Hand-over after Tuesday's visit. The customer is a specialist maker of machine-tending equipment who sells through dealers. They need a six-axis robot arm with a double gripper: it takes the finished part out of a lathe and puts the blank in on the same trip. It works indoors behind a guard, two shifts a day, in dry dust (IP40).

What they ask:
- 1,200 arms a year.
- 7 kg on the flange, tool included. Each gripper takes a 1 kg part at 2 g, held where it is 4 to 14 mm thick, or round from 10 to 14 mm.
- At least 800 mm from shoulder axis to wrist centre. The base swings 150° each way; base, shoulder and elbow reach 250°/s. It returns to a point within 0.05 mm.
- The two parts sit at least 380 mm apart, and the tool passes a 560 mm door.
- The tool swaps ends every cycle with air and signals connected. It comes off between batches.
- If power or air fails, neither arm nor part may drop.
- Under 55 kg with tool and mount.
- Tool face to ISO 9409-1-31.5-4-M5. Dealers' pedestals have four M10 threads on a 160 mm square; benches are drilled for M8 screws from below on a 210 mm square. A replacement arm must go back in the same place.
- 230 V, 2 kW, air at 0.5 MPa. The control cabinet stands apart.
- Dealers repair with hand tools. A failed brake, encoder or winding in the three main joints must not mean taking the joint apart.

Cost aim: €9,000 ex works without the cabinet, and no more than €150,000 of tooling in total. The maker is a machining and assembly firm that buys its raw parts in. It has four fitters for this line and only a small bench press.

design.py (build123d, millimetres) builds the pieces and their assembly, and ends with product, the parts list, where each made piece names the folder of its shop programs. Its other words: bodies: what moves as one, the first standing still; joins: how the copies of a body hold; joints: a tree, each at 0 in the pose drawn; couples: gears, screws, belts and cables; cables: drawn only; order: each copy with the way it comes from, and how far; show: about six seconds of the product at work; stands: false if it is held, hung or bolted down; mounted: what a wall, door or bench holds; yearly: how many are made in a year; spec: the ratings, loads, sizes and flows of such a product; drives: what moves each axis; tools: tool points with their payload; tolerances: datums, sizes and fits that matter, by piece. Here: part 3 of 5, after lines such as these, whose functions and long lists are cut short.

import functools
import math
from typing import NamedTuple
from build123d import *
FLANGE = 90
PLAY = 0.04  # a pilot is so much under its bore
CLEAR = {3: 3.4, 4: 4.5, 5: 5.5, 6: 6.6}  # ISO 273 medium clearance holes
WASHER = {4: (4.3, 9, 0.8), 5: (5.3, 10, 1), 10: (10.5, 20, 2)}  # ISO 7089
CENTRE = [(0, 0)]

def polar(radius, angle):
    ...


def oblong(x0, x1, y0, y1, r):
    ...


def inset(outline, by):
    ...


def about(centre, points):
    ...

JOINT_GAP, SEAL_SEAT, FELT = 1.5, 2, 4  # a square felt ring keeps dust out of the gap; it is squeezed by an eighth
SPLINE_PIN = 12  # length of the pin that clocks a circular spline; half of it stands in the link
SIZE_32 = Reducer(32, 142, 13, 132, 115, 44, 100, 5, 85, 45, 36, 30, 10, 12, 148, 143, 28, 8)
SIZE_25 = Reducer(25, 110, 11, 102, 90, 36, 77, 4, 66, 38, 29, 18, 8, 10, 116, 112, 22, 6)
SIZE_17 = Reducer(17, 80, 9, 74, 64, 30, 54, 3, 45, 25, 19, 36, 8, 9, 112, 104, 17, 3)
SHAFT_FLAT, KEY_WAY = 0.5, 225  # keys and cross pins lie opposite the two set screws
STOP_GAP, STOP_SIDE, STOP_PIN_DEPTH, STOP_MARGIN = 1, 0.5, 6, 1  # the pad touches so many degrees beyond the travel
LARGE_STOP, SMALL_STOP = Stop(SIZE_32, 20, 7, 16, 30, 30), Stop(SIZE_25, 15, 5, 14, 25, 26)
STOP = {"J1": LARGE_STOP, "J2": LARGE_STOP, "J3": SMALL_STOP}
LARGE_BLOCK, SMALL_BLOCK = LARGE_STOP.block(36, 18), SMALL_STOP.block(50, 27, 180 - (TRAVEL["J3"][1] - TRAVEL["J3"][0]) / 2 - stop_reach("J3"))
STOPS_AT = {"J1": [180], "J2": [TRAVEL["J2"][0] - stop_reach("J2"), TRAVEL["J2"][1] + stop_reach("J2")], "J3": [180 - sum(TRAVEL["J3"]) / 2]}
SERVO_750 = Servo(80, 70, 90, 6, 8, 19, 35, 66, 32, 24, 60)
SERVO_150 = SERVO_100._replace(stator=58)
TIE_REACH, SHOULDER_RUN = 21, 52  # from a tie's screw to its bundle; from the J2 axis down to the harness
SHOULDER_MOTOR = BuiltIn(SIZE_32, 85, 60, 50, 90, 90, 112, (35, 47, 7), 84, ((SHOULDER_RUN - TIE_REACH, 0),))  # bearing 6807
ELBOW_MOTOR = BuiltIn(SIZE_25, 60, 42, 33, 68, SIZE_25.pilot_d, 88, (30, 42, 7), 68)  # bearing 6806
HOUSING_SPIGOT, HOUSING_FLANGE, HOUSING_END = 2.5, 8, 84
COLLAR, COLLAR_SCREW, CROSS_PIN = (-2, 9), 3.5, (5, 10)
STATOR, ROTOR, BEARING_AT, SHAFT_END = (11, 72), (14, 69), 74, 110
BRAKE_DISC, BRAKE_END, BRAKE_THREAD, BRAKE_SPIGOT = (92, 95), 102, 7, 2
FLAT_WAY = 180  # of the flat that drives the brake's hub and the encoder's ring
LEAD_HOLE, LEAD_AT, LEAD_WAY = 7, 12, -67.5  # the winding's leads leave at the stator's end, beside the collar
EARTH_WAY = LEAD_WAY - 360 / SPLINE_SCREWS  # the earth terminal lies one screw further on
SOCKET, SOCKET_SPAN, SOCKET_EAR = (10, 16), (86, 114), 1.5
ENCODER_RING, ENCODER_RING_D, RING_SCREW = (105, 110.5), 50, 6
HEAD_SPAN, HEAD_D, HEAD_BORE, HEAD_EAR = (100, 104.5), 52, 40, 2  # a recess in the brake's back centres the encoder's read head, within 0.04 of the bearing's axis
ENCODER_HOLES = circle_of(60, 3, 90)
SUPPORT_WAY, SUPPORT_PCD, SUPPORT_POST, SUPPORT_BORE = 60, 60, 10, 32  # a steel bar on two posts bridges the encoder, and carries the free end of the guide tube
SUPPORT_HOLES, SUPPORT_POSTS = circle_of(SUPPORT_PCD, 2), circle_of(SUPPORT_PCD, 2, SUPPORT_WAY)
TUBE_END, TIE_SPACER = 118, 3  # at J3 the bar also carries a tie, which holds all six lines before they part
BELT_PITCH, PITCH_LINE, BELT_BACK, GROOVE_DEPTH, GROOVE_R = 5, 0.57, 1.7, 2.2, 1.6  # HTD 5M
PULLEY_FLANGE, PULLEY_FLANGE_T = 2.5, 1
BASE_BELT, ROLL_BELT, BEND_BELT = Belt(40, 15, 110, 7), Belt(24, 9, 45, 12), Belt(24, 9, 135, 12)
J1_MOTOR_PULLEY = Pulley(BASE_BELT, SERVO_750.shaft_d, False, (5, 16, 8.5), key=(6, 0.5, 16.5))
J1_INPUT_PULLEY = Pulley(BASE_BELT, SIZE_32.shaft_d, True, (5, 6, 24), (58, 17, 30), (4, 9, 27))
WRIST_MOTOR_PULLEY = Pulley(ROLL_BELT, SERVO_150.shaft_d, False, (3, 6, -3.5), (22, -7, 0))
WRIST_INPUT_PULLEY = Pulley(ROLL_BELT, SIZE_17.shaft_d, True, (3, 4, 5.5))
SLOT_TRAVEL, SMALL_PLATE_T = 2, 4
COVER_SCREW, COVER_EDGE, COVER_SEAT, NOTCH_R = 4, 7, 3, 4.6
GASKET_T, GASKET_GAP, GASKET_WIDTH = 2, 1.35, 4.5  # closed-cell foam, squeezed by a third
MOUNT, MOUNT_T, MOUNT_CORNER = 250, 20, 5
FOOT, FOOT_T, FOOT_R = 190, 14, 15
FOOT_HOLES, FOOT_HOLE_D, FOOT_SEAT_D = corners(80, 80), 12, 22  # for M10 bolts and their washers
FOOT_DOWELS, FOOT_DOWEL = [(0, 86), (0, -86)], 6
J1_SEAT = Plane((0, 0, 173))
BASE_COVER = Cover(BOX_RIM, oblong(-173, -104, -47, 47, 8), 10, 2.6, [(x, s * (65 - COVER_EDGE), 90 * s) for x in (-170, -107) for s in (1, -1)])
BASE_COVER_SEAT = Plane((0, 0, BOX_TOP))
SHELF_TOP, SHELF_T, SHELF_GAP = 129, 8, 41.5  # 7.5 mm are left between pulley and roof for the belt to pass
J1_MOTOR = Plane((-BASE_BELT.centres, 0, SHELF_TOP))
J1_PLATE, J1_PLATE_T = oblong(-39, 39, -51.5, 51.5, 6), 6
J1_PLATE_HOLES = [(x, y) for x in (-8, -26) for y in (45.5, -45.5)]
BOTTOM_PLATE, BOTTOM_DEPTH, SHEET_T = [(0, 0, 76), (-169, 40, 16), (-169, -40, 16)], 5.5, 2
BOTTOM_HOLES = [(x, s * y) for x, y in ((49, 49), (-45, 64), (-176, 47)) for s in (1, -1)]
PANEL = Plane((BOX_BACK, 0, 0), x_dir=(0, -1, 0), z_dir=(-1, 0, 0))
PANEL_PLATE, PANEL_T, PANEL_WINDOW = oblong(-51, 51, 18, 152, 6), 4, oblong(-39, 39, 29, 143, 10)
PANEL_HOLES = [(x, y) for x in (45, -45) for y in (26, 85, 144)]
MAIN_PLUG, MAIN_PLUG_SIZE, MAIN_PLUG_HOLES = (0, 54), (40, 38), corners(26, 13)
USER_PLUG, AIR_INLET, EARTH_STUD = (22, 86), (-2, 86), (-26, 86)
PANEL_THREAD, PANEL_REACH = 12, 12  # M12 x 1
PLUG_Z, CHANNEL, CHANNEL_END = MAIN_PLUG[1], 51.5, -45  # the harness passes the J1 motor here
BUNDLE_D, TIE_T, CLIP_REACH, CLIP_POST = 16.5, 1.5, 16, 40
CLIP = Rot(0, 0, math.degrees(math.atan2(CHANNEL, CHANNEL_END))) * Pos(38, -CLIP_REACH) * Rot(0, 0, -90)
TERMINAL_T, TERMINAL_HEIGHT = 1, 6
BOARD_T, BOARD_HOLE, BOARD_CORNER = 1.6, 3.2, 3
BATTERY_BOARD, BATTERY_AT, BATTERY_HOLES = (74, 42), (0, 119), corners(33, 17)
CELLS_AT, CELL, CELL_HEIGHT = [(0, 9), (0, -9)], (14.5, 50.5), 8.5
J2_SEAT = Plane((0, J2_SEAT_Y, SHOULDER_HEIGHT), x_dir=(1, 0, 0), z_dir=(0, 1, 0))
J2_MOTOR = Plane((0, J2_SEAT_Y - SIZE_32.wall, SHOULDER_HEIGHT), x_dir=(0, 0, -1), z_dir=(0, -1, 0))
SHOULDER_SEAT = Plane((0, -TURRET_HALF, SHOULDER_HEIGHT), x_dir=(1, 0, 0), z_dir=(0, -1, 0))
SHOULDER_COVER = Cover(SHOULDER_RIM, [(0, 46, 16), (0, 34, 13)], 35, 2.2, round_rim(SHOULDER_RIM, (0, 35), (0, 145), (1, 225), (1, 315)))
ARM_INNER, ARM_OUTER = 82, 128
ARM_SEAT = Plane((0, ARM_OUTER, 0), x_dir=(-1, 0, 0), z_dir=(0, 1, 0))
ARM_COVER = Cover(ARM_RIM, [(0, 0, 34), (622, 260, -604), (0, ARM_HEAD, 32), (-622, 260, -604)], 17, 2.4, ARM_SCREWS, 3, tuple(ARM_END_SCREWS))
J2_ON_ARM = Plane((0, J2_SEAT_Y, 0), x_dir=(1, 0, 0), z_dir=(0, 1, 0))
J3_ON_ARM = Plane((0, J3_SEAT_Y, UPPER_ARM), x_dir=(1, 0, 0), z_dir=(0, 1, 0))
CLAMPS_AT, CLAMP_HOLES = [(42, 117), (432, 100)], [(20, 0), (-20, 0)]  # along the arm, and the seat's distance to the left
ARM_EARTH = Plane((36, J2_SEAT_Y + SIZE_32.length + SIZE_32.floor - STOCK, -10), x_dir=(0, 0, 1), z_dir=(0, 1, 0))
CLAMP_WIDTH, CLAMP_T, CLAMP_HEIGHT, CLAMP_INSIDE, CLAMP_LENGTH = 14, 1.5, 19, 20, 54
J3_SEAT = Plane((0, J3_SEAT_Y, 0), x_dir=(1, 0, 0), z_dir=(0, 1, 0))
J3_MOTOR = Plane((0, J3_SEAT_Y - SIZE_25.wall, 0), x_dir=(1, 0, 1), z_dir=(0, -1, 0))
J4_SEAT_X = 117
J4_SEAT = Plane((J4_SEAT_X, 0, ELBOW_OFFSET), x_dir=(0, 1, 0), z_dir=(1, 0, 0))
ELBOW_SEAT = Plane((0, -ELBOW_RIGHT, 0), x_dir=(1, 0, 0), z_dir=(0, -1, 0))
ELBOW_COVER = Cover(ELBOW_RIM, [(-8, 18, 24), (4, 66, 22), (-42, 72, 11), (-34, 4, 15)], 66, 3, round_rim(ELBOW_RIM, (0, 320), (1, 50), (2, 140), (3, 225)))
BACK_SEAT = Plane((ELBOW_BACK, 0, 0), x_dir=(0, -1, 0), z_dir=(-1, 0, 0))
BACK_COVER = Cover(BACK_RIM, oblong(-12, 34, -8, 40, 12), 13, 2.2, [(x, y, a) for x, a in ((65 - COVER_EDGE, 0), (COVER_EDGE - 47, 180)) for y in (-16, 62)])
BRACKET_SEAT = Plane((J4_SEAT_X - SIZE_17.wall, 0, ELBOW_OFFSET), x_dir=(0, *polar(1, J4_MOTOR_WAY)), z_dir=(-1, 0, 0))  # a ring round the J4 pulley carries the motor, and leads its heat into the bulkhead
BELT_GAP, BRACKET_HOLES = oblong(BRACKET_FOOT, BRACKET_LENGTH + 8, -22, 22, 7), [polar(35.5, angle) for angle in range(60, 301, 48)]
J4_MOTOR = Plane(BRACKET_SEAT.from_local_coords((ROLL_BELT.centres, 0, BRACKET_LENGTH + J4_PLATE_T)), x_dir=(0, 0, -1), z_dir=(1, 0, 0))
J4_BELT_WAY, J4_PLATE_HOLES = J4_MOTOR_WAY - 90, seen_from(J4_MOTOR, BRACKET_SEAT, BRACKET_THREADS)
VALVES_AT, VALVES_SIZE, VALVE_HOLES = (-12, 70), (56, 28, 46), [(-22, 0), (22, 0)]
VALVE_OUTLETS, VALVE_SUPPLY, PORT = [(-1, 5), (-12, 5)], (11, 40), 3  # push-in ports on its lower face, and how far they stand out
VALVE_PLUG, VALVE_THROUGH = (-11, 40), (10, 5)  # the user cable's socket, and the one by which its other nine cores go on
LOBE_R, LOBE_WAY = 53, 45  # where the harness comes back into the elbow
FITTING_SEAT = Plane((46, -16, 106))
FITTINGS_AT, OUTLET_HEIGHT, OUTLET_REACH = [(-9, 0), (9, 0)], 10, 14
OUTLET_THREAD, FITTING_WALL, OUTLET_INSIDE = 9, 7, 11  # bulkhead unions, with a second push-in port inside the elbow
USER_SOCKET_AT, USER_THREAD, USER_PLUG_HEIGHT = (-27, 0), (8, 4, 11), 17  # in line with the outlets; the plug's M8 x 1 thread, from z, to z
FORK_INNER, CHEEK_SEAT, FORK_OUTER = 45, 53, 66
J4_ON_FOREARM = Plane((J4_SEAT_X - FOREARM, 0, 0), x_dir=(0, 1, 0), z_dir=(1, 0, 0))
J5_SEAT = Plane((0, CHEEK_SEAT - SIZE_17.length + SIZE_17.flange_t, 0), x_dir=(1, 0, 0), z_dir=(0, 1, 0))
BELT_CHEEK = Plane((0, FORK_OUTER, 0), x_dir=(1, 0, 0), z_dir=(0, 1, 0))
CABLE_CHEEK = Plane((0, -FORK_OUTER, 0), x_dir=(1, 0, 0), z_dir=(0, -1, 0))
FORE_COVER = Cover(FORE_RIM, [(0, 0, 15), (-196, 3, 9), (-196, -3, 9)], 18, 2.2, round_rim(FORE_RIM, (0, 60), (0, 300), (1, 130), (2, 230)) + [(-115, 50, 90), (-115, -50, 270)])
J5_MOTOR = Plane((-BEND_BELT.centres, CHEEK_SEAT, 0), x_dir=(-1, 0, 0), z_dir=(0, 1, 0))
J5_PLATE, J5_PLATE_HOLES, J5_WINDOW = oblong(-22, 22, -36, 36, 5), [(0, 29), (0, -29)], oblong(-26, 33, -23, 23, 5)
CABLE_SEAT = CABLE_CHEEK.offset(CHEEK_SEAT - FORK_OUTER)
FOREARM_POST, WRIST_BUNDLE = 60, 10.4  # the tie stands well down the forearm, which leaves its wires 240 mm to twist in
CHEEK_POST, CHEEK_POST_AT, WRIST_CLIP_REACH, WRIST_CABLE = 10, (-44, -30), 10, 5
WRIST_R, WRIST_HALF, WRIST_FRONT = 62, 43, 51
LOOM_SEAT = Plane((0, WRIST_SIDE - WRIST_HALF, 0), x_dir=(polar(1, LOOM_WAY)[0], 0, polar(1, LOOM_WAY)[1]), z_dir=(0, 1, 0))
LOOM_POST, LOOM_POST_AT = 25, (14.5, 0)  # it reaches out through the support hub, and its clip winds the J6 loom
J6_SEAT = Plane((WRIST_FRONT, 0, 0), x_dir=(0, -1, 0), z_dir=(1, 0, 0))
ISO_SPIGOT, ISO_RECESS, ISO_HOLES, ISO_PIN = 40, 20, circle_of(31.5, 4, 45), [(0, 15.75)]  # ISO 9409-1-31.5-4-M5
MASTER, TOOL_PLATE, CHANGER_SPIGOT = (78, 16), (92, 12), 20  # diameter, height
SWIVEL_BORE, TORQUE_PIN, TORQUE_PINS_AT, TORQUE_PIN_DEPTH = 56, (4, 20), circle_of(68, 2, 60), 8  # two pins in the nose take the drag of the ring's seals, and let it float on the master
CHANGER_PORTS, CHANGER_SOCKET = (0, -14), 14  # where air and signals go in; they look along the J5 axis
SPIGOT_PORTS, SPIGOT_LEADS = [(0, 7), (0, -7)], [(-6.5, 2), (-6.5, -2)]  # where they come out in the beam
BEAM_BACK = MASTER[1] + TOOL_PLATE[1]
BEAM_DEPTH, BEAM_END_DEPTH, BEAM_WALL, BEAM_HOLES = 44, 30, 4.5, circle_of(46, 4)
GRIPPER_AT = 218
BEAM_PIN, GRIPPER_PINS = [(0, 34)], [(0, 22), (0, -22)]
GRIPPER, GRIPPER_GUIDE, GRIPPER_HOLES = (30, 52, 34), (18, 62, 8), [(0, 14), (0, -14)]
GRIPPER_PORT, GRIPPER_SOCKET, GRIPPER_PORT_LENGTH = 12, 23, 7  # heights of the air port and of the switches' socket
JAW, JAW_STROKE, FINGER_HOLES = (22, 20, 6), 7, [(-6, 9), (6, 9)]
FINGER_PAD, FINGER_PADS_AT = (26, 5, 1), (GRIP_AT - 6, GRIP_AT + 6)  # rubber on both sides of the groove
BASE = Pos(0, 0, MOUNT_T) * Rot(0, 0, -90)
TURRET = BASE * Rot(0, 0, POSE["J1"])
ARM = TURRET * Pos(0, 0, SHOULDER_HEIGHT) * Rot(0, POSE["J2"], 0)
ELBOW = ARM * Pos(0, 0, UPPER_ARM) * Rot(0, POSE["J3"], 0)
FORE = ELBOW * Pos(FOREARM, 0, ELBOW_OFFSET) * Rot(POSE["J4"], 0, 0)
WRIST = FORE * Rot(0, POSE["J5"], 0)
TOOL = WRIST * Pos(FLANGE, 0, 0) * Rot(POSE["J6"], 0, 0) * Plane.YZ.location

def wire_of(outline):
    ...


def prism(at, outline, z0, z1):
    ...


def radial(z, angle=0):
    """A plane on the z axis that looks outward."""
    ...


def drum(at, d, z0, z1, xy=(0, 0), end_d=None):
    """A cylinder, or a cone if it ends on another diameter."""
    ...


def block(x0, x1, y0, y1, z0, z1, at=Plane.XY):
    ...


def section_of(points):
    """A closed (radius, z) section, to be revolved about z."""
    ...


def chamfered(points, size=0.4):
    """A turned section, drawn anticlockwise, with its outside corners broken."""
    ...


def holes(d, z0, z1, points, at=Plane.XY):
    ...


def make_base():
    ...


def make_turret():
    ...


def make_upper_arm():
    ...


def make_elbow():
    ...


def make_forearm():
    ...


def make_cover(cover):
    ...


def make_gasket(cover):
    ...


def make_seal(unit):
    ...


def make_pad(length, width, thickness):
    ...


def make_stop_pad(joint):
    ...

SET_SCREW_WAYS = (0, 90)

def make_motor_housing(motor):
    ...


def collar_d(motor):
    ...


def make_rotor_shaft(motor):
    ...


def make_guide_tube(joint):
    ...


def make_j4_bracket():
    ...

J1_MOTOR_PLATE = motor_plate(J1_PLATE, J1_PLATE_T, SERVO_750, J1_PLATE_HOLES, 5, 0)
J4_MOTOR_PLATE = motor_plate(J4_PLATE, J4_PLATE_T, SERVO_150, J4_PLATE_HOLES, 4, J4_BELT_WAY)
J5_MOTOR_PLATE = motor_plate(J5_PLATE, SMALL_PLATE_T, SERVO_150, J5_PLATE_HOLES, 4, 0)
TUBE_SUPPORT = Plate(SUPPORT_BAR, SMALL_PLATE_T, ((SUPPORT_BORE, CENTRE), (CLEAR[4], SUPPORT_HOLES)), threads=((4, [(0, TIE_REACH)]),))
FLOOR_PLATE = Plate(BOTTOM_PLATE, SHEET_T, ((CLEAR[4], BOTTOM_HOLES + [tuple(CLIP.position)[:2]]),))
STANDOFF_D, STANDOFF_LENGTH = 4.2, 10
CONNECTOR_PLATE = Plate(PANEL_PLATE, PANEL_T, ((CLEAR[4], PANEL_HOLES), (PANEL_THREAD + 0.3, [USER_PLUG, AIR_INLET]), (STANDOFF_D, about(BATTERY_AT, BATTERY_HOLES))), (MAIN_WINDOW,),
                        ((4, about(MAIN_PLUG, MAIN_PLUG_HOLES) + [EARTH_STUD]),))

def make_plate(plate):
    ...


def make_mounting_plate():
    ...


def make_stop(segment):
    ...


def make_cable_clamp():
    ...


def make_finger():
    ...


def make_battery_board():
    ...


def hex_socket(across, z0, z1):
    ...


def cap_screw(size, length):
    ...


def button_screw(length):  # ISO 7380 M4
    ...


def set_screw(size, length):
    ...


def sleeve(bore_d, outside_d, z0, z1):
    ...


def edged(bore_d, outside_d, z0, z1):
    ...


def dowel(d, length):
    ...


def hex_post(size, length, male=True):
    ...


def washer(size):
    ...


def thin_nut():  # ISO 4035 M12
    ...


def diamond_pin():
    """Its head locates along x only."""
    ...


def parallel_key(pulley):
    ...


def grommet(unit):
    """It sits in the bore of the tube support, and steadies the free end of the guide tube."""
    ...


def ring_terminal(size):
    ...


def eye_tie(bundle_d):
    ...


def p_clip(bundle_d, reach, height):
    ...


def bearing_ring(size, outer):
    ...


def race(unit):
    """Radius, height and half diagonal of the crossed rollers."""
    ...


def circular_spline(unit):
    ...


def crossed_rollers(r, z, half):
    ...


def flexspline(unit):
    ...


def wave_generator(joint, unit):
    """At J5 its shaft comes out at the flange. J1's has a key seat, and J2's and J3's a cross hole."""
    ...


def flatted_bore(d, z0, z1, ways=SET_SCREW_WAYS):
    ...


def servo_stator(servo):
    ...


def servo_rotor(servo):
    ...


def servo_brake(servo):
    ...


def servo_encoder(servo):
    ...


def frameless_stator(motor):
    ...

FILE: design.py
def motor_socket(motor):
    (depth, width), r = SOCKET, motor.socket_r
    with BuildPart() as part:
        add(block(r - depth / 2, r + depth / 2, -width / 2, width / 2, *SOCKET_SPAN))
        add(block(motor.socket_screw_r - 3.5, r, -4, 4, BRAKE_END, BRAKE_END + SOCKET_EAR))
        holes(CLEAR[3], BRAKE_END, BRAKE_END + SOCKET_EAR, [(motor.socket_screw_r, 0)])
    return part.part


def encoder_ring(motor):
    with BuildPart() as part:
        add(edged(motor.bearing[0] + PLAY / 2, ENCODER_RING_D, *ENCODER_RING))
        holes(3, 0, ENCODER_RING_D / 2, CENTRE, radial(sum(ENCODER_RING) / 2, FLAT_WAY))
    return part.part


@functools.cache
def encoder_head():
    with BuildPart() as part:
        add([prism(Plane.XY, [(0, 0, 10), (*p, 4)], BRAKE_END, BRAKE_END + HEAD_EAR) for p in ENCODER_HOLES])
        holes(HEAD_BORE + 2, *HEAD_SPAN, CENTRE)
        add(edged(HEAD_BORE, HEAD_D - PLAY, *HEAD_SPAN))
        holes(CLEAR[3], *HEAD_SPAN, ENCODER_HOLES)
    return part.part

@functools.cache
def hollow_brake(motor):
    inside, outside, pilot, tip = motor.bearing[0] / 2 + 4.5, motor.brake_d / 2, (motor.brake_pilot_d - PLAY) / 2, HOUSING_END - BRAKE_SPIGOT
    with BuildPart() as part:
        revolve(section_of([(pilot - 2.5, tip), (pilot - 0.3, tip), (pilot, tip + 0.3), (pilot, HOUSING_END), (outside, HOUSING_END), (outside, BRAKE_END), (HEAD_D / 2, BRAKE_END), (HEAD_D / 2, HEAD_SPAN[0]), (inside, HEAD_SPAN[0]),
                            (inside, BRAKE_DISC[1]), (outside - 8, BRAKE_DISC[1]), (outside - 8, BRAKE_DISC[0]), (inside, BRAKE_DISC[0]), (inside, HOUSING_END + 1.5), (pilot - 2.5, HOUSING_END + 1.5)]), Axis.Z)
        holes(CLEAR[3], HOUSING_END, BRAKE_END, motor.brake_holes)
        holes(3, BRAKE_END, BRAKE_END - BRAKE_THREAD, [*ENCODER_HOLES, polar(motor.socket_screw_r, LEAD_WAY)])
        holes(4, BRAKE_END, BRAKE_END - BRAKE_THREAD, [*SUPPORT_POSTS, *motor.tie_holes])
    return part.part


@functools.cache
def brake_disc(motor):
    hub, outside, low, high = motor.bearing[0] / 2 + 3.5, motor.brake_d / 2 - 9, BRAKE_DISC[0] + 0.1, BRAKE_DISC[1] - 0.1
    with BuildPart() as part:
        revolve(section_of([(0, HOUSING_END + 2.2), (hub, HOUSING_END + 2.2), (hub, low), (outside, low), (outside, high), (hub, high), (hub, HEAD_SPAN[0] - 1), (hub - 2, HEAD_SPAN[0] - 1), (hub - 2, ENCODER_RING[0]), (0, ENCODER_RING[0])]), Axis.Z)
        add(flatted_bore(motor.bearing[0] + PLAY / 2, HOUSING_END, SHAFT_END, (FLAT_WAY,)), mode=Mode.SUBTRACT)
    return part.part


# ================================================================ bought: pulleys, belts, plugs, valves and the tool
@functools.cache
def htd_pulley(pulley):
    belt, outside = pulley.belt, pulley.belt.outside_d / 2
    size, _, z = pulley.set_screw
    with BuildPart() as part:
        with BuildSketch():
            Circle(outside)
            with PolarLocations(outside, belt.teeth):
                SlotOverall(2 * GROOVE_DEPTH, 2 * GROOVE_R, mode=Mode.SUBTRACT)
        extrude(amount=belt.face)
        if pulley.flanged:
            add([drum(Plane.XY, 2 * (outside + PULLEY_FLANGE), z0, z0 + PULLEY_FLANGE_T) for z0 in (-PULLEY_FLANGE_T, belt.face)])
        if pulley.hub:
            add(drum(Plane.XY, *pulley.hub))
        holes(pulley.bore_d, -10, 2 * belt.face, CENTRE)
        if pulley.key:
            width = pulley.key[0]
            add(block(-10, 2 * belt.face, -width / 2 - 0.01, width / 2 + 0.01, 0, (pulley.bore_d + width - 0.5) / 2, radial(0, KEY_WAY)), mode=Mode.SUBTRACT)
        for angle in SET_SCREW_WAYS:
            holes(size, 0, outside + 1, CENTRE, radial(z, angle))
    return part.part


def make_belt(belt):
    """Its back only, without the teeth"""
    loop = [(0, 0, belt.outside_d / 2), (belt.centres, 0, belt.outside_d / 2)]
    with BuildPart() as part:
        with BuildSketch(Plane.XY.offset(belt.lift + 1)):
            add(Face(wire_of(inset(loop, -BELT_BACK))))
            add(Face(wire_of(loop)), mode=Mode.SUBTRACT)
        extrude(amount=belt.width)
    return part.part


def main_receptacle():
    w, h = (size / 2 - 0.3 for size in MAIN_PLUG_SIZE)
    with BuildPart() as part:
        add(prism(Plane.XY, oblong(-31, 31, -21, 21, 4), 0, 4))
        add(prism(Plane.XY, oblong(-w, w, -h, h, 4), -36, 20))
        add(prism(Plane.XY, oblong(2.5 - w, w - 2.5, 2.5 - h, h - 2.5, 2), 8, 20), mode=Mode.SUBTRACT)
        add([drum(Plane.XY, 1.6, 8, 16, (4.5 * i, 4.5 * (j + 0.5))) for i in range(-3, 4) for j in range(-3, 3)])
        holes(CLEAR[4], 0, 4, MAIN_PLUG_HOLES)
    return part.part


def fitting(thread, reach, across, height, bore_d, passage=0):
    with BuildPart() as part:
        add(drum(Plane.XY, thread, -reach, 0))
        add(hex_socket(across, 0, 4))
        add(drum(Plane.XY, across - 1, 4, height))
        holes(bore_d, 6, height, CENTRE)
        if passage:
            holes(passage, -reach, 6, CENTRE)
    return part.part


def bulkhead_elbow():
    port = Plane.XZ.shift_origin((0, 0, OUTLET_HEIGHT))
    with BuildPart() as part:
        add(drum(Plane.XY, OUTLET_THREAD, -FITTING_WALL - 1, 0))
        add(drum(Plane.XY, 7.5, -OUTLET_INSIDE, -FITTING_WALL))
        add(hex_socket(11, 0, 4))
        add(drum(Plane.XY, 7, 4, OUTLET_HEIGHT))
        add(drum(port, 8, -4, OUTLET_REACH))
        holes(4, -OUTLET_INSIDE, 0, CENTRE)
        holes(2.6, 0, OUTLET_HEIGHT, CENTRE)
        holes(4, -2, OUTLET_REACH, CENTRE, port)
    return part.part


def user_socket():
    d, _, top = USER_THREAD
    with BuildPart() as part:
        add(drum(Plane.XY, OUTLET_THREAD, -FITTING_WALL - 1, 0))
        add(drum(Plane.XY, 7.5, -OUTLET_INSIDE, -FITTING_WALL))
        add(hex_socket(11, 0, 3))
        add(drum(Plane.XY, d, 3, top))
    return part.part


def user_plug():
    d, low, top = USER_THREAD
    with BuildPart() as part:
        add(drum(Plane.XY, d + 2, low, top + 1))
        add(drum(Plane.XY, d - 1, top + 1, USER_PLUG_HEIGHT))
        add(drum(Plane.XZ.shift_origin((0, 0, USER_PLUG_HEIGHT)), d, -4, OUTLET_REACH))
        holes(d, low, top, CENTRE)
    return part.part


def push_in_port(at, tube_d, z, points=CENTRE):
    """A cartridge that stands out of the face at z; its collet and seal hold the tube 10 deep."""
    add([drum(at, tube_d + 4, z - 1, z + PORT, p) for p in points])
    holes(tube_d, z + PORT, z + PORT - 10, points, at)


def cell_holder():
    with BuildPart() as part:
        add(block(-28.5, 28.5, -8.4, 8.4, 0, 13))
        add(drum(Plane.YZ, CELL[0] + 0.1, -CELL[1] / 2, CELL[1] / 2, (0, CELL_HEIGHT)), mode=Mode.SUBTRACT)
        add(block(-CELL[1] / 2, CELL[1] / 2, -6.7, 6.7, CELL_HEIGHT, 14), mode=Mode.SUBTRACT)
    return part.part


def valve_manifold():
    w, h, top = VALVES_SIZE
    with BuildPart() as part:
        add(block(-w / 2, w / 2, -h / 2, h / 2, 0, 10))
        add([block(x - 5.25, x + 5.25, -h / 2, h / 2, 10, top) for x in (-11, 0, 11)])
        push_in_port(Plane.XZ, 4, h / 2, VALVE_OUTLETS)
        push_in_port(Plane.XZ, 6, h / 2, [VALVE_SUPPLY])
        add([drum(Plane.XZ, 9, h / 2, h / 2 + PORT, p) for p in (VALVE_PLUG, VALVE_THROUGH)])
        holes(CLEAR[3], 0, 10, VALVE_HOLES)
    return part.part


def swivel_collar(play=0):
    """It keeps the changer's ring on the master. Seals and slip rings lie on both sides of it"""
    return drum(Plane.XY, SWIVEL_BORE + 4 + 2 * play, MASTER[1] / 2 - 2 - play, MASTER[1] / 2 + 2 + play)


def changer_ring():
    with BuildPart() as part:
        add(edged(SWIVEL_BORE + 0.1, MASTER[0], 0.5, MASTER[1] - 0.5))
        add(swivel_collar(0.05), mode=Mode.SUBTRACT)
        for angle in CHANGER_PORTS:
            push_in_port(radial(MASTER[1] / 2, angle), 4, MASTER[0] / 2)
        add(drum(radial(MASTER[1] / 2, CHANGER_SOCKET), 8, MASTER[0] / 2 - 1, MASTER[0] / 2 + PORT))
        holes(TORQUE_PIN[0] + 0.2, 0, 7, TORQUE_PINS_AT)
    return part.part


def changer_master():
    pilot, barrel_r = (ISO_RECESS - PLAY) / 2, SWIVEL_BORE / 2
    with BuildPart() as part:
        revolve(section_of(chamfered([(4, -4), (pilot, -4), (pilot, 0), (barrel_r, 0), (barrel_r, MASTER[1]), (4, MASTER[1])], 0.8)), Axis.Z)
        add(swivel_collar() - drum(Plane.XY, SWIVEL_BORE - 2, 0, MASTER[1]))
        holes(CLEAR[5], 0, 8, ISO_HOLES)
        holes(9.5, 8, MASTER[1], ISO_HOLES)
        holes(5.02, 0, 7, ISO_PIN)
    return part.part


def changer_plate():
    pilot = (CHANGER_SPIGOT - PLAY) / 2
    with BuildPart() as part:
        revolve(section_of(chamfered([(4, MASTER[1]), (TOOL_PLATE[0] / 2, MASTER[1]), (TOOL_PLATE[0] / 2, BEAM_BACK), (pilot, BEAM_BACK), (pilot, BEAM_BACK + 4), (4, BEAM_BACK + 4)], 1.2)), Axis.Z)
        holes(9.5, MASTER[1], BEAM_BACK, ISO_HOLES)
        holes(5, MASTER[1], BEAM_BACK, BEAM_HOLES)
        holes(5.02, BEAM_BACK - 7, BEAM_BACK, BEAM_PIN)
        holes(4, BEAM_BACK - 6, BEAM_BACK + 4, SPIGOT_PORTS)
        holes(2.5, BEAM_BACK, BEAM_BACK + 4, SPIGOT_LEADS)
    return part.part


def jaw_tongue(y0, y1, play):
    top = GRIPPER[2] + GRIPPER_GUIDE[2]
    return block(-3 - play, 3 + play, y0, y1, top - 4, top + 0.1) + block(-6 - play, 6 + play, y0, y1, top - 7 - play, top - 3.5 + play)


def gripper_body():
    (w, h, top), (rail_w, rail_h, rail) = GRIPPER, GRIPPER_GUIDE
    with BuildPart() as part:
        add(prism(Plane.XY, oblong(-w / 2, w / 2, -h / 2, h / 2, 3), 0, top))
        add(block(-rail_w / 2, rail_w / 2, -rail_h / 2, rail_h / 2, top, top + rail))
        add([jaw_tongue(*sorted((5 * s, (21 + JAW_STROKE) * s)), 0.05) for s in (1, -1)], mode=Mode.SUBTRACT)
        add([drum(Plane.YZ, d, w / 2, w / 2 + GRIPPER_PORT_LENGTH, (0, z)) for d, z in ((8, GRIPPER_PORT), (6, GRIPPER_SOCKET))])
        holes(4, w / 2 - 3, w / 2 + GRIPPER_PORT_LENGTH, [(0, GRIPPER_PORT)], Plane.YZ)
        holes(5, 0, 10, GRIPPER_HOLES)
        holes(4.02, 0, 7, GRIPPER_PINS)
    return part.part


def gripper_jaw():
    top = GRIPPER[2] + GRIPPER_GUIDE[2]
    with BuildPart() as part:
        add(block(-JAW[0] / 2, JAW[0] / 2, 3, 3 + JAW[1], top + 0.05, top + JAW[2]))
        add(jaw_tongue(5, 21, 0))
        holes(3, top + 0.05, top + JAW[2], FINGER_HOLES)
    return part.part


# ================================================================ places
FLIP = Rot(180, 0, 0)


def on(frame, at, z=0, xy=(0, 0)):
    return frame * at.location * Pos(*xy, z)


def each(frame, at, z, points, flipped=False):
    return [on(frame, at, z, p) * (FLIP if flipped else Pos()) for p in points]


def flange_screws(frame, at, unit, dog=False):
    return each(frame, at, unit.length - unit.flange_t, unit.flange_holes[1:-1] if dog else unit.flange_holes, True)


def spline_screws(frame, at, unit):
    return each(frame, at, -unit.wall, unit.spline_holes, True)


def spline_pin(frame, at, unit):
    return on(frame, at, -SPLINE_PIN / 2, *unit.spline_pin) * dowel(unit.screw, SPLINE_PIN)


def seal(joint, unit):
    """Drawn free: it stands in the face that it runs on by as much as it is squeezed."""
    return AXIS[joint] * Pos(0, 0, unit.rim - SEAL_SEAT) * make_seal(unit)


def set_screws(place, z, shaft_d, length):
    return [place * radial(z, angle).location * Pos(0, 0, shaft_d / 2 - SHAFT_FLAT + length) for angle in SET_SCREW_WAYS]


def pulley_screws(place, pulley):
    size, length, z = pulley.set_screw
    return [at * set_screw(size, length) for at in set_screws(place, z, pulley.bore_d, length)]


def cross_pin(drive, motor):
    return drive * radial(COLLAR_SCREW, KEY_WAY).location * Pos(0, 0, collar_d(motor) / 2 - CROSS_PIN[1] - 0.3) * dowel(*CROSS_PIN)


def ring_screw(drive, motor):
    return set_screws(drive * Rot(0, 0, FLAT_WAY), sum(ENCODER_RING) / 2, motor.bearing[0], RING_SCREW)[0] * set_screw(3, RING_SCREW)


def cover_screws(frame, at, cover):
    return each(frame, at, GASKET_GAP + COVER_SEAT, cover.holes)


def stops(joint):
    return [AXIS[joint] * Rot(0, 0, angle) for angle in STOPS_AT[joint]]


def stop_screws(segment, places, length):
    return [at * cap_screw(segment.stop.unit.screw, length) for place in places for at in each(place, Plane.XY, segment.stop.ear, segment.holes)]


def stop_pins(segment, places, length):
    return [at * dowel(segment.stop.unit.dowel, length) for place in places for at in each(place, Plane.XY, STOP_PIN_DEPTH - length, segment.pins)]


def pad_places(joint):
    stop = STOP[joint]
    return [DOGS[joint] * Rot(0, 0, side * stop.flank) * Pos(stop.radius, 0, (stop.shoulder + stop.height) / 2) * Rot(-90 * side, 0, 0) for side in (1, -1)]


AXIS = {"J1": on(BASE, J1_SEAT), "J2": on(TURRET, J2_SEAT), "J3": on(ELBOW, J3_SEAT), "J4": on(ELBOW, J4_SEAT), "J5": on(FORE, J5_SEAT), "J6": on(WRIST, J6_SEAT)}
DOGS = {joint: on(frame, at, STOP[joint].unit.length - STOP[joint].unit.flange_t) * FLIP for joint, frame, at in (("J1", TURRET, J1_SEAT), ("J2", ARM, J2_ON_ARM), ("J3", ARM, J3_ON_ARM))}
J1_PULLEY = on(BASE, J1_MOTOR, BASE_BELT.lift)
J4_PULLEY = on(ELBOW, J4_MOTOR, ROLL_BELT.lift)
J5_PULLEY = on(FORE, J5_MOTOR, BEND_BELT.lift)
J1_INPUT = on(BASE, J1_SEAT, SHELF_TOP + BASE_BELT.lift - J1_SEAT.origin.Z)
J4_INPUT = on(ELBOW, J4_SEAT, J4_MOTOR.origin.X + ROLL_BELT.lift - J4_SEAT_X)
J5_INPUT = on(FORE, J5_SEAT, CHEEK_SEAT + BEND_BELT.lift - J5_SEAT.origin.Y)
J2_DRIVE, J3_DRIVE = on(TURRET, J2_MOTOR), on(ELBOW, J3_MOTOR)
J2_WAVE, J3_WAVE = (drive * Pos(0, 0, -unit.wall) * FLIP * Rot(0, 0, -90) for drive, unit in ((J2_DRIVE, SIZE_32), (J3_DRIVE, SIZE_25)))
J6_OUTPUT = TOOL * Pos(0, 0, WRIST_FRONT - FLANGE)
BATTERIES = on(BASE, PANEL, PANEL_T - STANDOFF_LENGTH, BATTERY_AT) * FLIP
PANEL_EARTH = on(BASE, PANEL, 0, EARTH_STUD) * FLIP * Rot(0, 0, 180)
J2_LEADS, J3_LEADS = (drive * Rot(0, 0, LEAD_WAY) for drive in (J2_DRIVE, J3_DRIVE))
J2_EARTH, J3_EARTH = (drive * Rot(0, 0, EARTH_WAY) * Pos(unit.spline_pcd / 2, 0, HOUSING_FLANGE) for drive, unit in ((J2_DRIVE, SIZE_32), (J3_DRIVE, SIZE_25)))
TURRET_TIE = J2_DRIVE * Pos(SHOULDER_RUN, 0, BRAKE_END) * Rot(0, 0, 180)
J2_SUPPORT, J3_SUPPORT = (drive * Pos(0, 0, BRAKE_END + SUPPORT_POST) * Rot(0, 0, SUPPORT_WAY) for drive in (J2_DRIVE, J3_DRIVE))
J3_TIE = J3_SUPPORT * Pos(0, 0, SMALL_PLATE_T + TIE_SPACER) * Rot(0, 0, 90)
ELBOW_TIE = on(ELBOW, ELBOW_SEAT, 0, polar(LOBE_R, LOBE_WAY)) * Rot(0, 0, LOBE_WAY)
FOREARM_TIE = on(FORE, J4_ON_FOREARM, SIZE_17.length + SIZE_17.floor + FOREARM_POST) * Rot(0, 0, 90)
CHEEK_CLIP = on(FORE, CABLE_SEAT, CHEEK_POST, CHEEK_POST_AT) * Rot(0, 0, 90)
WRIST_CLIP = on(WRIST, LOOM_SEAT, -LOOM_POST, LOOM_POST_AT) * Rot(0, 180, 0)
CLAMPS = [on(ARM, ARM_SEAT, seat - ARM_OUTER, (0, z)) for z, seat in CLAMPS_AT]
GRIPPERS = [TOOL * Pos(0, s * GRIPPER_AT, BEAM_BACK + BEAM_DEPTH) * Rot(0, 0, 180) for s in (-1, 1)]
JAWS = [gripper * Rot(0, 0, angle) for gripper in GRIPPERS for angle in (0, 180)]
FINGERS = [jaw * Pos(0, 0, GRIPPER[2] + GRIPPER_GUIDE[2] + JAW[2]) for jaw in JAWS]
SQUEEZE = (GASKET_GAP - GASKET_T) / 2
CHEEKS = (BELT_CHEEK, CABLE_CHEEK)

if __name__ == "__main__":
    fore_cover, fore_gasket, clamp = make_cover(FORE_COVER), make_gasket(FORE_COVER), make_cable_clamp()
    gripper, jaw, finger, finger_pad, holder, air_outlet = gripper_body(), gripper_jaw(), make_finger(), make_pad(*FINGER_PAD), cell_holder(), bulkhead_elbow()
    large_block, large_dog, stop_pad = make_stop(LARGE_BLOCK), make_stop(LARGE_STOP.dog), {joint: make_stop_pad(joint) for joint in STOP}
    tube_support, loom_clip = make_plate(TUBE_SUPPORT), p_clip(WRIST_CABLE, WRIST_CLIP_REACH, TIE_T + WRIST_CABLE / 2)
    assembly = Compound(children=[
        BASE * Pos(0, 0, -MOUNT_T) * make_mounting_plate(),  # Mounting plate-1
        on(BASE, Plane.XY, -10, FOOT_DOWELS[0]) * dowel(FOOT_DOWEL, 16),  # Foot dowel-1
        on(BASE, Plane.XY, -10, FOOT_DOWELS[1]) * diamond_pin(),  # Foot diamond pin-1
        BASE * make_base(),  # Base-1
        *[at * washer(10) for at in each(BASE, Plane.XY, FOOT_T, FOOT_HOLES)],  # Foot washer
        *[at * cap_screw(10, 30) for at in each(BASE, Plane.XY, FOOT_T + WASHER[10][2], FOOT_HOLES)],  # Foot bolt
        on(BASE, Plane.XY, BOTTOM_DEPTH - SHEET_T) * make_plate(FLOOR_PLATE),  # Bottom plate-1
        *[at * button_screw(8) for at in each(BASE, Plane.XY, BOTTOM_DEPTH - SHEET_T, BOTTOM_HOLES, True)],  # Bottom screw
        BASE * CLIP * Pos(0, 0, BOTTOM_DEPTH) * hex_post(4, CLIP_POST, male=False),  # Clip post-1
        BASE * CLIP * Pos(0, 0, BOTTOM_DEPTH - SHEET_T) * FLIP * button_screw(8),  # Clip post screw-1
        BASE * CLIP * Pos(0, 0, BOTTOM_DEPTH + CLIP_POST) * p_clip(BUNDLE_D, CLIP_REACH, PLUG_Z - BOTTOM_DEPTH - CLIP_POST),  # Harness clip-1
        BASE * CLIP * Pos(0, 0, BOTTOM_DEPTH + CLIP_POST + TIE_T) * cap_screw(4, 8),  # Clip screw-1
        on(BASE, BASE_COVER_SEAT, SQUEEZE) * make_gasket(BASE_COVER),  # Base gasket-1
        on(BASE, BASE_COVER_SEAT, GASKET_GAP) * make_cover(BASE_COVER),  # Base cover-1
        *[at * cap_screw(4, 12) for at in cover_screws(BASE, BASE_COVER_SEAT, BASE_COVER)],  # Base cover screw
        on(BASE, PANEL) * make_plate(CONNECTOR_PLATE),  # Connector plate-1
        *[at * button_screw(10) for at in each(BASE, PANEL, PANEL_T, PANEL_HOLES)],  # Panel screw
        on(BASE, PANEL, PANEL_T, MAIN_PLUG) * main_receptacle(),  # Main receptacle-1
        *[at * cap_screw(4, 8) for at in each(BASE, PANEL, PANEL_T + 4, about(MAIN_PLUG, MAIN_PLUG_HOLES))],  # Receptacle screw
        on(BASE, PANEL, PANEL_T, USER_PLUG) * fitting(PANEL_THREAD, PANEL_REACH, 16, 16, 9),  # User receptacle-1
        on(BASE, PANEL, PANEL_T, AIR_INLET) * fitting(PANEL_THREAD, PANEL_REACH, 16, 18, 6, 4),  # Air inlet-1
        *[at * thin_nut() for at in each(BASE, PANEL, 0, [USER_PLUG, AIR_INLET], True)],  # Panel nut
        PANEL_EARTH * ring_terminal(4),  # Earth terminal-1
        PANEL_EARTH * Pos(0, 0, TERMINAL_T) * cap_screw(4, 6),  # Earth screw-1
        *[at * sleeve(3, STANDOFF_D, 0, STANDOFF_LENGTH) for at in each(BASE, PANEL, PANEL_T, about(BATTERY_AT, BATTERY_HOLES), True)],  # Board standoff
        BATTERIES * make_battery_board(),  # Battery board-1
        *[at * cap_screw(3, 6) for at in each(BATTERIES, Plane.XY, BOARD_T, BATTERY_HOLES)],  # Battery board screw
        *[at * holder for at in each(BATTERIES, Plane.XY, BOARD_T, CELLS_AT)],  # Cell holder
        *[at * Rot(0, 90, 0) * sleeve(0, CELL[0], -CELL[1] / 2, CELL[1] / 2) for at in each(BATTERIES, Plane.XY, BOARD_T + CELL_HEIGHT, CELLS_AT)],  # Backup cell

        on(BASE, J1_MOTOR) * make_plate(J1_MOTOR_PLATE),  # J1 motor plate-1
        *[at * washer(5) for at in each(BASE, J1_MOTOR, J1_PLATE_T, J1_PLATE_HOLES)],  # J1 plate washer
        *[at * cap_screw(5, 14) for at in each(BASE, J1_MOTOR, J1_PLATE_T + WASHER[5][2], J1_PLATE_HOLES)],  # J1 plate screw
        on(BASE, J1_MOTOR) * servo_stator(SERVO_750),  # J1 stator-1
        on(BASE, J1_MOTOR) * servo_rotor(SERVO_750),  # J1 rotor-1
        on(BASE, J1_MOTOR) * servo_brake(SERVO_750),  # J1 brake-1
        on(BASE, J1_MOTOR) * servo_encoder(SERVO_750),  # J1 encoder-1
        *[at * cap_screw(6, 14) for at in each(BASE, J1_MOTOR, -SERVO_750.flange_t, SERVO_750.holes, True)],  # J1 motor screw
        J1_PULLEY * Rot(0, 0, KEY_WAY) * parallel_key(J1_MOTOR_PULLEY),  # J1 motor key-1
        J1_PULLEY * htd_pulley(J1_MOTOR_PULLEY),  # J1 motor pulley-1
        *pulley_screws(J1_PULLEY, J1_MOTOR_PULLEY),  # J1 motor set screw
        on(BASE, J1_MOTOR) * make_belt(BASE_BELT),  # J1 belt-1
        J1_INPUT * Rot(0, 0, KEY_WAY) * parallel_key(J1_INPUT_PULLEY),  # J1 input key-1
        J1_INPUT * htd_pulley(J1_INPUT_PULLEY),  # J1 input pulley-1
        *pulley_screws(J1_INPUT, J1_INPUT_PULLEY),  # J1 input set screw
        on(BASE, J1_SEAT) * wave_generator("J1", SIZE_32),  # J1 wave generator-1
        on(BASE, J1_SEAT) * circular_spline(SIZE_32),  # J1 circular spline-1
        on(BASE, J1_SEAT) * crossed_rollers(*race(SIZE_32)),  # J1 crossed rollers-1
        on(TURRET, J1_SEAT) * flexspline(SIZE_32),  # J1 flexspline-1
        *[at * cap_screw(5, 20) for at in spline_screws(BASE, J1_SEAT, SIZE_32)],  # J1 spline screw
        spline_pin(BASE, J1_SEAT, SIZE_32),  # J1 spline pin-1
        *[at * cap_screw(5, 25) for at in flange_screws(TURRET, J1_SEAT, SIZE_32, dog=True)],  # J1 flange screw
        *[at * large_block for at in [*stops("J1"), *stops("J2")]],  # Large stop block
        *[DOGS[joint] * large_dog for joint in ("J1", "J2")],  # Large stop dog
        *stop_pins(LARGE_STOP.dog, [DOGS["J1"]], LARGE_STOP.dog_pin_length),  # J1 dowel
        *stop_screws(LARGE_STOP.dog, [DOGS["J1"]], LARGE_STOP.dog_screw_length),  # J1 dog screw
        *[at * stop_pad["J1"] for at in pad_places("J1")],  # J1 stop pad
        *stop_pins(LARGE_BLOCK, stops("J1"), LARGE_STOP.pin_length),  # J1 stop pin
        *stop_screws(LARGE_BLOCK, stops("J1"), LARGE_STOP.screw_length),  # J1 stop screw
        seal("J1", SIZE_32),  # J1 seal-1
        on(TURRET, J1_SEAT) * make_guide_tube("J1"),  # J1 guide tube-1

        TURRET * make_turret(),  # Turret-1
        on(TURRET, SHOULDER_SEAT, SQUEEZE) * make_gasket(SHOULDER_COVER),  # Shoulder gasket-1
        on(TURRET, SHOULDER_SEAT, GASKET_GAP) * make_cover(SHOULDER_COVER),  # Shoulder cover-1
        *[at * cap_screw(4, 12) for at in cover_screws(TURRET, SHOULDER_SEAT, SHOULDER_COVER)],  # Shoulder cover screw
        J2_DRIVE * make_motor_housing(SHOULDER_MOTOR),  # J2 motor housing-1

        J2_DRIVE * frameless_stator(SHOULDER_MOTOR),  # J2 stator-1
        J2_DRIVE * edged(SHOULDER_MOTOR.rotor_bore, SHOULDER_MOTOR.rotor_d, *ROTOR),  # J2 rotor-1
        J2_DRIVE * make_rotor_shaft(SHOULDER_MOTOR),  # J2 rotor shaft-1
        *[at * set_screw(5, 6) for at in set_screws(J2_DRIVE, COLLAR_SCREW, SIZE_32.shaft_d, 6)],  # J2 set screw
        cross_pin(J2_DRIVE, SHOULDER_MOTOR),  # J2 cross pin-1
        J2_DRIVE * Pos(0, 0, BEARING_AT) * bearing_ring(SHOULDER_MOTOR.bearing, True),  # J2 bearing outer ring-1
        J2_DRIVE * Pos(0, 0, BEARING_AT) * bearing_ring(SHOULDER_MOTOR.bearing, False),  # J2 bearing inner ring-1
        J2_DRIVE * hollow_brake(SHOULDER_MOTOR),  # J2 brake-1
        J2_DRIVE * brake_disc(SHOULDER_MOTOR),  # J2 brake disc-1
        *[at * cap_screw(3, 25) for at in each(J2_DRIVE, Plane.XY, BRAKE_END, SHOULDER_MOTOR.brake_holes)],  # J2 brake screw
        J2_LEADS * motor_socket(SHOULDER_MOTOR),  # J2 motor socket-1
        J2_LEADS * Pos(SHOULDER_MOTOR.socket_screw_r, 0, BRAKE_END + SOCKET_EAR) * cap_screw(3, 8),  # J2 socket screw-1
        J2_DRIVE * encoder_ring(SHOULDER_MOTOR),  # J2 encoder ring-1
        ring_screw(J2_DRIVE, SHOULDER_MOTOR),  # J2 ring screw-1
        J2_DRIVE * encoder_head(),  # J2 encoder-1
        *[at * cap_screw(3, 8) for at in each(J2_DRIVE, Plane.XY, BRAKE_END + HEAD_EAR, ENCODER_HOLES)],  # J2 encoder screw
        *[at * hex_post(4, SUPPORT_POST) for at in each(J2_DRIVE, Plane.XY, BRAKE_END, SUPPORT_POSTS)],  # J2 support post
        J2_SUPPORT * tube_support,  # Tube support-1
        *[at * cap_screw(4, 10) for at in each(J2_SUPPORT, Plane.XY, SMALL_PLATE_T, SUPPORT_HOLES)],  # J2 support screw
        J2_SUPPORT * grommet(SIZE_32),  # J2 tube grommet-1
        J2_EARTH * ring_terminal(3),  # J2 earth terminal-1
        J2_EARTH * Pos(0, 0, TERMINAL_T) * cap_screw(3, 8),  # J2 earth screw-1
        TURRET_TIE * eye_tie(BUNDLE_D),  # Turret tie-1
        TURRET_TIE * Pos(TIE_REACH, 0, TIE_T) * cap_screw(4, 8),  # Turret tie screw-1
        J2_WAVE * wave_generator("J2", SIZE_32),  # J2 wave generator-1
        on(TURRET, J2_SEAT) * circular_spline(SIZE_32),  # J2 circular spline-1
        on(TURRET, J2_SEAT) * crossed_rollers(*race(SIZE_32)),  # J2 crossed rollers-1
        on(ARM, J2_ON_ARM) * flexspline(SIZE_32),  # J2 flexspline-1
        *[at * cap_screw(5, 20) for at in each(J2_DRIVE, Plane.XY, 0, SHOULDER_MOTOR.sunk_holes)],  # J2 spline screw
        *[at * cap_screw(5, 30) for at in each(J2_DRIVE, Plane.XY, HOUSING_FLANGE, SHOULDER_MOTOR.housing_holes)],  # J2 housing screw
        spline_pin(TURRET, J2_SEAT, SIZE_32),  # J2 spline pin-1
        *[at * cap_screw(5, 25) for at in flange_screws(ARM, J2_ON_ARM, SIZE_32, dog=True)],  # J2 flange screw
        *stop_pins(LARGE_STOP.dog, [DOGS["J2"]], LARGE_STOP.dog_pin_length),  # J2 dowel
        *stop_screws(LARGE_STOP.dog, [DOGS["J2"]], LARGE_STOP.dog_screw_length),  # J2 dog screw
        *[at * stop_pad["J2"] for at in pad_places("J2")],  # J2 stop pad
        *stop_pins(LARGE_BLOCK, stops("J2"), LARGE_STOP.pin_length),  # J2 stop pin
        *stop_screws(LARGE_BLOCK, stops("J2"), LARGE_STOP.screw_length),  # J2 stop screw
        seal("J2", SIZE_32),  # J2 seal-1
        on(ARM, J2_ON_ARM) * make_guide_tube("J2"),  # J2 guide tube-1

        ARM * make_upper_arm(),  # Upper arm-1
        on(ARM, ARM_SEAT, SQUEEZE) * make_gasket(ARM_COVER),  # Arm gasket-1
        on(ARM, ARM_SEAT, GASKET_GAP) * make_cover(ARM_COVER),  # Arm cover-1
        *[at * cap_screw(4, 12) for at in cover_screws(ARM, ARM_SEAT, ARM_COVER)],  # Arm cover screw
        *[at * clamp for at in CLAMPS],  # Cable clamp
        *[at * cap_screw(4, 8) for place in CLAMPS for at in each(place, Plane.XY, CLAMP_T, CLAMP_HOLES)],  # Clamp screw
        *[at * Pos(0, 0, CLAMP_HEIGHT / 2) * Rot(90, 0, 0) * sleeve(BUNDLE_D, CLAMP_INSIDE, -CLAMP_WIDTH / 2, CLAMP_WIDTH / 2) for at in CLAMPS],  # Clamp sleeve
        on(ARM, ARM_EARTH) * ring_terminal(4),  # Earth terminal-2
        on(ARM, ARM_EARTH, TERMINAL_T) * cap_screw(4, 8),  # Arm earth screw-1
        on(ARM, J3_ON_ARM) * flexspline(SIZE_25),  # J3 flexspline-1
        *[at * cap_screw(4, 20) for at in flange_screws(ARM, J3_ON_ARM, SIZE_25, dog=True)],  # J3 flange screw
        *stop_pins(SMALL_STOP.dog, [DOGS["J3"]], SMALL_STOP.dog_pin_length),  # J3 dowel
        *stop_screws(SMALL_STOP.dog, [DOGS["J3"]], SMALL_STOP.dog_screw_length),  # J3 dog screw
        *[at * stop_pad["J3"] for at in pad_places("J3")],  # J3 stop pad
        on(ARM, J3_ON_ARM) * make_guide_tube("J3"),  # J3 guide tube-1

        ELBOW * make_elbow(),  # Elbow housing-1
        on(ELBOW, J3_SEAT) * circular_spline(SIZE_25),  # J3 circular spline-1
        on(ELBOW, J3_SEAT) * crossed_rollers(*race(SIZE_25)),  # J3 crossed rollers-1
        J3_WAVE * wave_generator("J3", SIZE_25),  # J3 wave generator-1
        *[at * cap_screw(4, 16) for at in each(J3_DRIVE, Plane.XY, 0, ELBOW_MOTOR.sunk_holes)],  # J3 spline screw
        *[at * cap_screw(4, 25) for at in each(J3_DRIVE, Plane.XY, HOUSING_FLANGE, ELBOW_MOTOR.housing_holes)],  # J3 housing screw
        spline_pin(ELBOW, J3_SEAT, SIZE_25),  # J3 spline pin-1
        stops("J3")[0] * make_stop(SMALL_BLOCK),  # Small stop block-1
        DOGS["J3"] * make_stop(SMALL_STOP.dog),  # Small stop dog-1
        *stop_pins(SMALL_BLOCK, stops("J3"), SMALL_STOP.pin_length),  # J3 stop pin
        *stop_screws(SMALL_BLOCK, stops("J3"), SMALL_STOP.screw_length),  # J3 stop screw
        seal("J3", SIZE_25),  # J3 seal-1
        J3_DRIVE * make_motor_housing(ELBOW_MOTOR),  # J3 motor housing-1
        J3_DRIVE * frameless_stator(ELBOW_MOTOR),  # J3 stator-1
        J3_DRIVE * edged(ELBOW_MOTOR.rotor_bore, ELBOW_MOTOR.rotor_d, *ROTOR),  # J3 rotor-1
        J3_DRIVE * make_rotor_shaft(ELBOW_MOTOR),  # J3 rotor shaft-1
        *[at * set_screw(4, 6) for at in set_screws(J3_DRIVE, COLLAR_SCREW, SIZE_25.shaft_d, 6)],  # J3 set screw
        cross_pin(J3_DRIVE, ELBOW_MOTOR),  # J3 cross pin-1
        J3_DRIVE * Pos(0, 0, BEARING_AT) * bearing_ring(ELBOW_MOTOR.bearing, True),  # J3 bearing outer ring-1
        J3_DRIVE * Pos(0, 0, BEARING_AT) * bearing_ring(ELBOW_MOTOR.bearing, False),  # J3 bearing inner ring-1
        J3_DRIVE * hollow_brake(ELBOW_MOTOR),  # J3 brake-1
        J3_DRIVE * brake_disc(ELBOW_MOTOR),  # J3 brake disc-1
        *[at * cap_screw(3, 25) for at in each(J3_DRIVE, Plane.XY, BRAKE_END, ELBOW_MOTOR.brake_holes)],  # J3 brake screw
        J3_LEADS * motor_socket(ELBOW_MOTOR),  # J3 motor socket-1
        J3_LEADS * Pos(ELBOW_MOTOR.socket_screw_r, 0, BRAKE_END + SOCKET_EAR) * cap_screw(3, 8),  # J3 socket screw-1
        J3_DRIVE * encoder_ring(ELBOW_MOTOR),  # J3 encoder ring-1
        ring_screw(J3_DRIVE, ELBOW_MOTOR),  # J3 ring screw-1
        J3_DRIVE * encoder_head(),  # J3 encoder-1
        *[at * cap_screw(3, 8) for at in each(J3_DRIVE, Plane.XY, BRAKE_END + HEAD_EAR, ENCODER_HOLES)],  # J3 encoder screw
        *[at * hex_post(4, SUPPORT_POST) for at in each(J3_DRIVE, Plane.XY, BRAKE_END, SUPPORT_POSTS)],  # J3 support post
        J3_SUPPORT * tube_support,  # Tube support-2
        *[at * cap_screw(4, 10) for at in each(J3_SUPPORT, Plane.XY, SMALL_PLATE_T, SUPPORT_HOLES)],  # J3 support screw
        J3_SUPPORT * grommet(SIZE_25),  # J3 tube grommet-1
        J3_TIE * Pos(TIE_REACH, 0, 0) * sleeve(4.3, 7, -TIE_SPACER, 0),  # J3 tie spacer-1
        J3_TIE * eye_tie(BUNDLE_D),  # J3 tie-1
        J3_TIE * Pos(TIE_REACH, 0, TIE_T) * cap_screw(4, 8),  # J3 tie screw-1
        J3_EARTH * ring_terminal(3),  # J3 earth terminal-1
        J3_EARTH * Pos(0, 0, TERMINAL_T) * cap_screw(3, 8),  # J3 earth screw-1
        on(ELBOW, ELBOW_SEAT, SQUEEZE) * make_gasket(ELBOW_COVER),  # Elbow gasket-1
        on(ELBOW, ELBOW_SEAT, GASKET_GAP) * make_cover(ELBOW_COVER),  # Elbow cover-1
        *[at * cap_screw(4, 12) for at in cover_screws(ELBOW, ELBOW_SEAT, ELBOW_COVER)],  # Elbow cover screw
        on(ELBOW, BACK_SEAT, SQUEEZE) * make_gasket(BACK_COVER),  # Back gasket-1
        on(ELBOW, BACK_SEAT, GASKET_GAP) * make_cover(BACK_COVER),  # Back cover-1
        *[at * cap_screw(4, 12) for at in cover_screws(ELBOW, BACK_SEAT, BACK_COVER)],  # Back cover screw
        on(ELBOW, ELBOW_SEAT, 0, VALVES_AT) * valve_manifold(),  # Valve manifold-1
        *[at * cap_screw(3, 16) for at in each(ELBOW, ELBOW_SEAT, 10, about(VALVES_AT, VALVE_HOLES))],  # Valve screw
        *[at * air_outlet for at in each(ELBOW, FITTING_SEAT, 0, FITTINGS_AT)],  # Air outlet
        on(ELBOW, FITTING_SEAT, 0, USER_SOCKET_AT) * user_socket(),  # User socket-1
        on(ELBOW, FITTING_SEAT, 0, USER_SOCKET_AT) * user_plug(),  # Tool lead plug-1
        ELBOW_TIE * eye_tie(BUNDLE_D),  # Elbow tie-1
        ELBOW_TIE * Pos(TIE_REACH, 0, TIE_T) * cap_screw(4, 8),  # Tie screw-1

        on(ELBOW, BRACKET_SEAT) * make_j4_bracket(),  # J4 motor bracket-1
        *[at * cap_screw(3, 16) for at in each(ELBOW, BRACKET_SEAT, -SIZE_17.wall, BRACKET_HOLES, True)],  # J4 bracket screw
        on(ELBOW, J4_MOTOR) * make_plate(J4_MOTOR_PLATE),  # J4 motor plate-1
        *[at * washer(4) for at in each(ELBOW, J4_MOTOR, 0, J4_PLATE_HOLES, True)],  # J4 plate washer
        *[at * cap_screw(4, 14) for at in each(ELBOW, J4_MOTOR, -WASHER[4][2], J4_PLATE_HOLES, True)],  # J4 plate screw
        on(ELBOW, J4_MOTOR) * servo_stator(SERVO_150),  # J4 stator-1
        on(ELBOW, J4_MOTOR) * servo_rotor(SERVO_150),  # J4 rotor-1
        on(ELBOW, J4_MOTOR) * servo_brake(SERVO_150),  # J4 brake-1
        on(ELBOW, J4_MOTOR) * servo_encoder(SERVO_150),  # J4 encoder-1
        *[at * cap_screw(4, 12) for at in each(ELBOW, J4_MOTOR, -SERVO_150.flange_t, SERVO_150.holes, True)],  # J4 motor screw
        J4_PULLEY * htd_pulley(WRIST_MOTOR_PULLEY),  # Wrist motor pulley-1
        *pulley_screws(J4_PULLEY, WRIST_MOTOR_PULLEY),  # J4 motor set screw
        on(ELBOW, J4_MOTOR) * Rot(0, 0, J4_BELT_WAY) * make_belt(ROLL_BELT),  # J4 belt-1
        J4_INPUT * htd_pulley(WRIST_INPUT_PULLEY),  # Wrist input pulley-1
        *pulley_screws(J4_INPUT, WRIST_INPUT_PULLEY),  # J4 input set screw
        on(ELBOW, J4_SEAT) * wave_generator("J4", SIZE_17),  # J4 wave generator-1
        on(ELBOW, J4_SEAT) * circular_spline(SIZE_17),  # J4 circular spline-1
        on(ELBOW, J4_SEAT) * crossed_rollers(*race(SIZE_17)),  # J4 crossed rollers-1
        on(FORE, J4_ON_FOREARM) * flexspline(SIZE_17),  # J4 flexspline-1
        *[at * cap_screw(3, 16) for at in spline_screws(ELBOW, J4_SEAT, SIZE_17)],  # J4 spline screw
        spline_pin(ELBOW, J4_SEAT, SIZE_17),  # J4 spline pin-1
        *[at * cap_screw(3, 16) for at in flange_screws(FORE, J4_ON_FOREARM, SIZE_17)],  # J4 flange screw
        on(FORE, J4_ON_FOREARM, SIZE_17.length - 8, *SIZE_17.dowel_hole) * dowel(3, 16),  # J4 dowel-1
        seal("J4", SIZE_17),  # J4 seal-1
        on(FORE, J4_ON_FOREARM) * make_guide_tube("J4"),  # J4 guide tube-1

        FORE * make_forearm(),  # Forearm-1
        FOREARM_TIE * Pos(TIE_REACH, 0, -FOREARM_POST) * hex_post(4, FOREARM_POST),  # Forearm post-1
        FOREARM_TIE * eye_tie(WRIST_BUNDLE),  # Forearm tie-1
        FOREARM_TIE * Pos(TIE_REACH, 0, TIE_T) * cap_screw(4, 8),  # Tie screw-2
        CHEEK_CLIP * Pos(0, 0, -CHEEK_POST) * hex_post(4, CHEEK_POST),  # Cheek post-1
        CHEEK_CLIP * loom_clip,  # Cheek clip-1
        CHEEK_CLIP * Pos(0, 0, TIE_T) * cap_screw(4, 8),  # Cheek clip screw-1
        *[on(FORE, cheek, SQUEEZE) * fore_gasket for cheek in CHEEKS],  # Forearm gasket
        *[on(FORE, cheek, GASKET_GAP) * fore_cover for cheek in CHEEKS],  # Forearm cover
        *[at * cap_screw(4, 12) for at in cover_screws(FORE, BELT_CHEEK, FORE_COVER)],  # Belt cover screw
        *[at * cap_screw(4, 12) for at in cover_screws(FORE, CABLE_CHEEK, FORE_COVER)],  # Cable cover screw
        on(FORE, J5_MOTOR) * make_plate(J5_MOTOR_PLATE),  # J5 motor plate-1
        *[at * washer(4) for at in each(FORE, J5_MOTOR, SMALL_PLATE_T, J5_PLATE_HOLES)],  # J5 plate washer
        *[at * cap_screw(4, 12) for at in each(FORE, J5_MOTOR, SMALL_PLATE_T + WASHER[4][2], J5_PLATE_HOLES)],  # J5 plate screw
        on(FORE, J5_MOTOR) * servo_stator(SERVO_150),  # J5 stator-1
        on(FORE, J5_MOTOR) * servo_rotor(SERVO_150),  # J5 rotor-1
        on(FORE, J5_MOTOR) * servo_brake(SERVO_150),  # J5 brake-1
        on(FORE, J5_MOTOR) * servo_encoder(SERVO_150),  # J5 encoder-1
        *[at * cap_screw(4, 10) for at in each(FORE, J5_MOTOR, -SERVO_150.flange_t, SERVO_150.holes, True)],  # J5 motor screw
        J5_PULLEY * htd_pulley(WRIST_MOTOR_PULLEY),  # Wrist motor pulley-2
        *pulley_screws(J5_PULLEY, WRIST_MOTOR_PULLEY),  # J5 motor set screw
        on(FORE, J5_MOTOR) * Rot(0, 0, 180) * make_belt(BEND_BELT),  # J5 belt-1
        J5_INPUT * htd_pulley(WRIST_INPUT_PULLEY),  # Wrist input pulley-2
        *pulley_screws(J5_INPUT, WRIST_INPUT_PULLEY),  # J5 input set screw
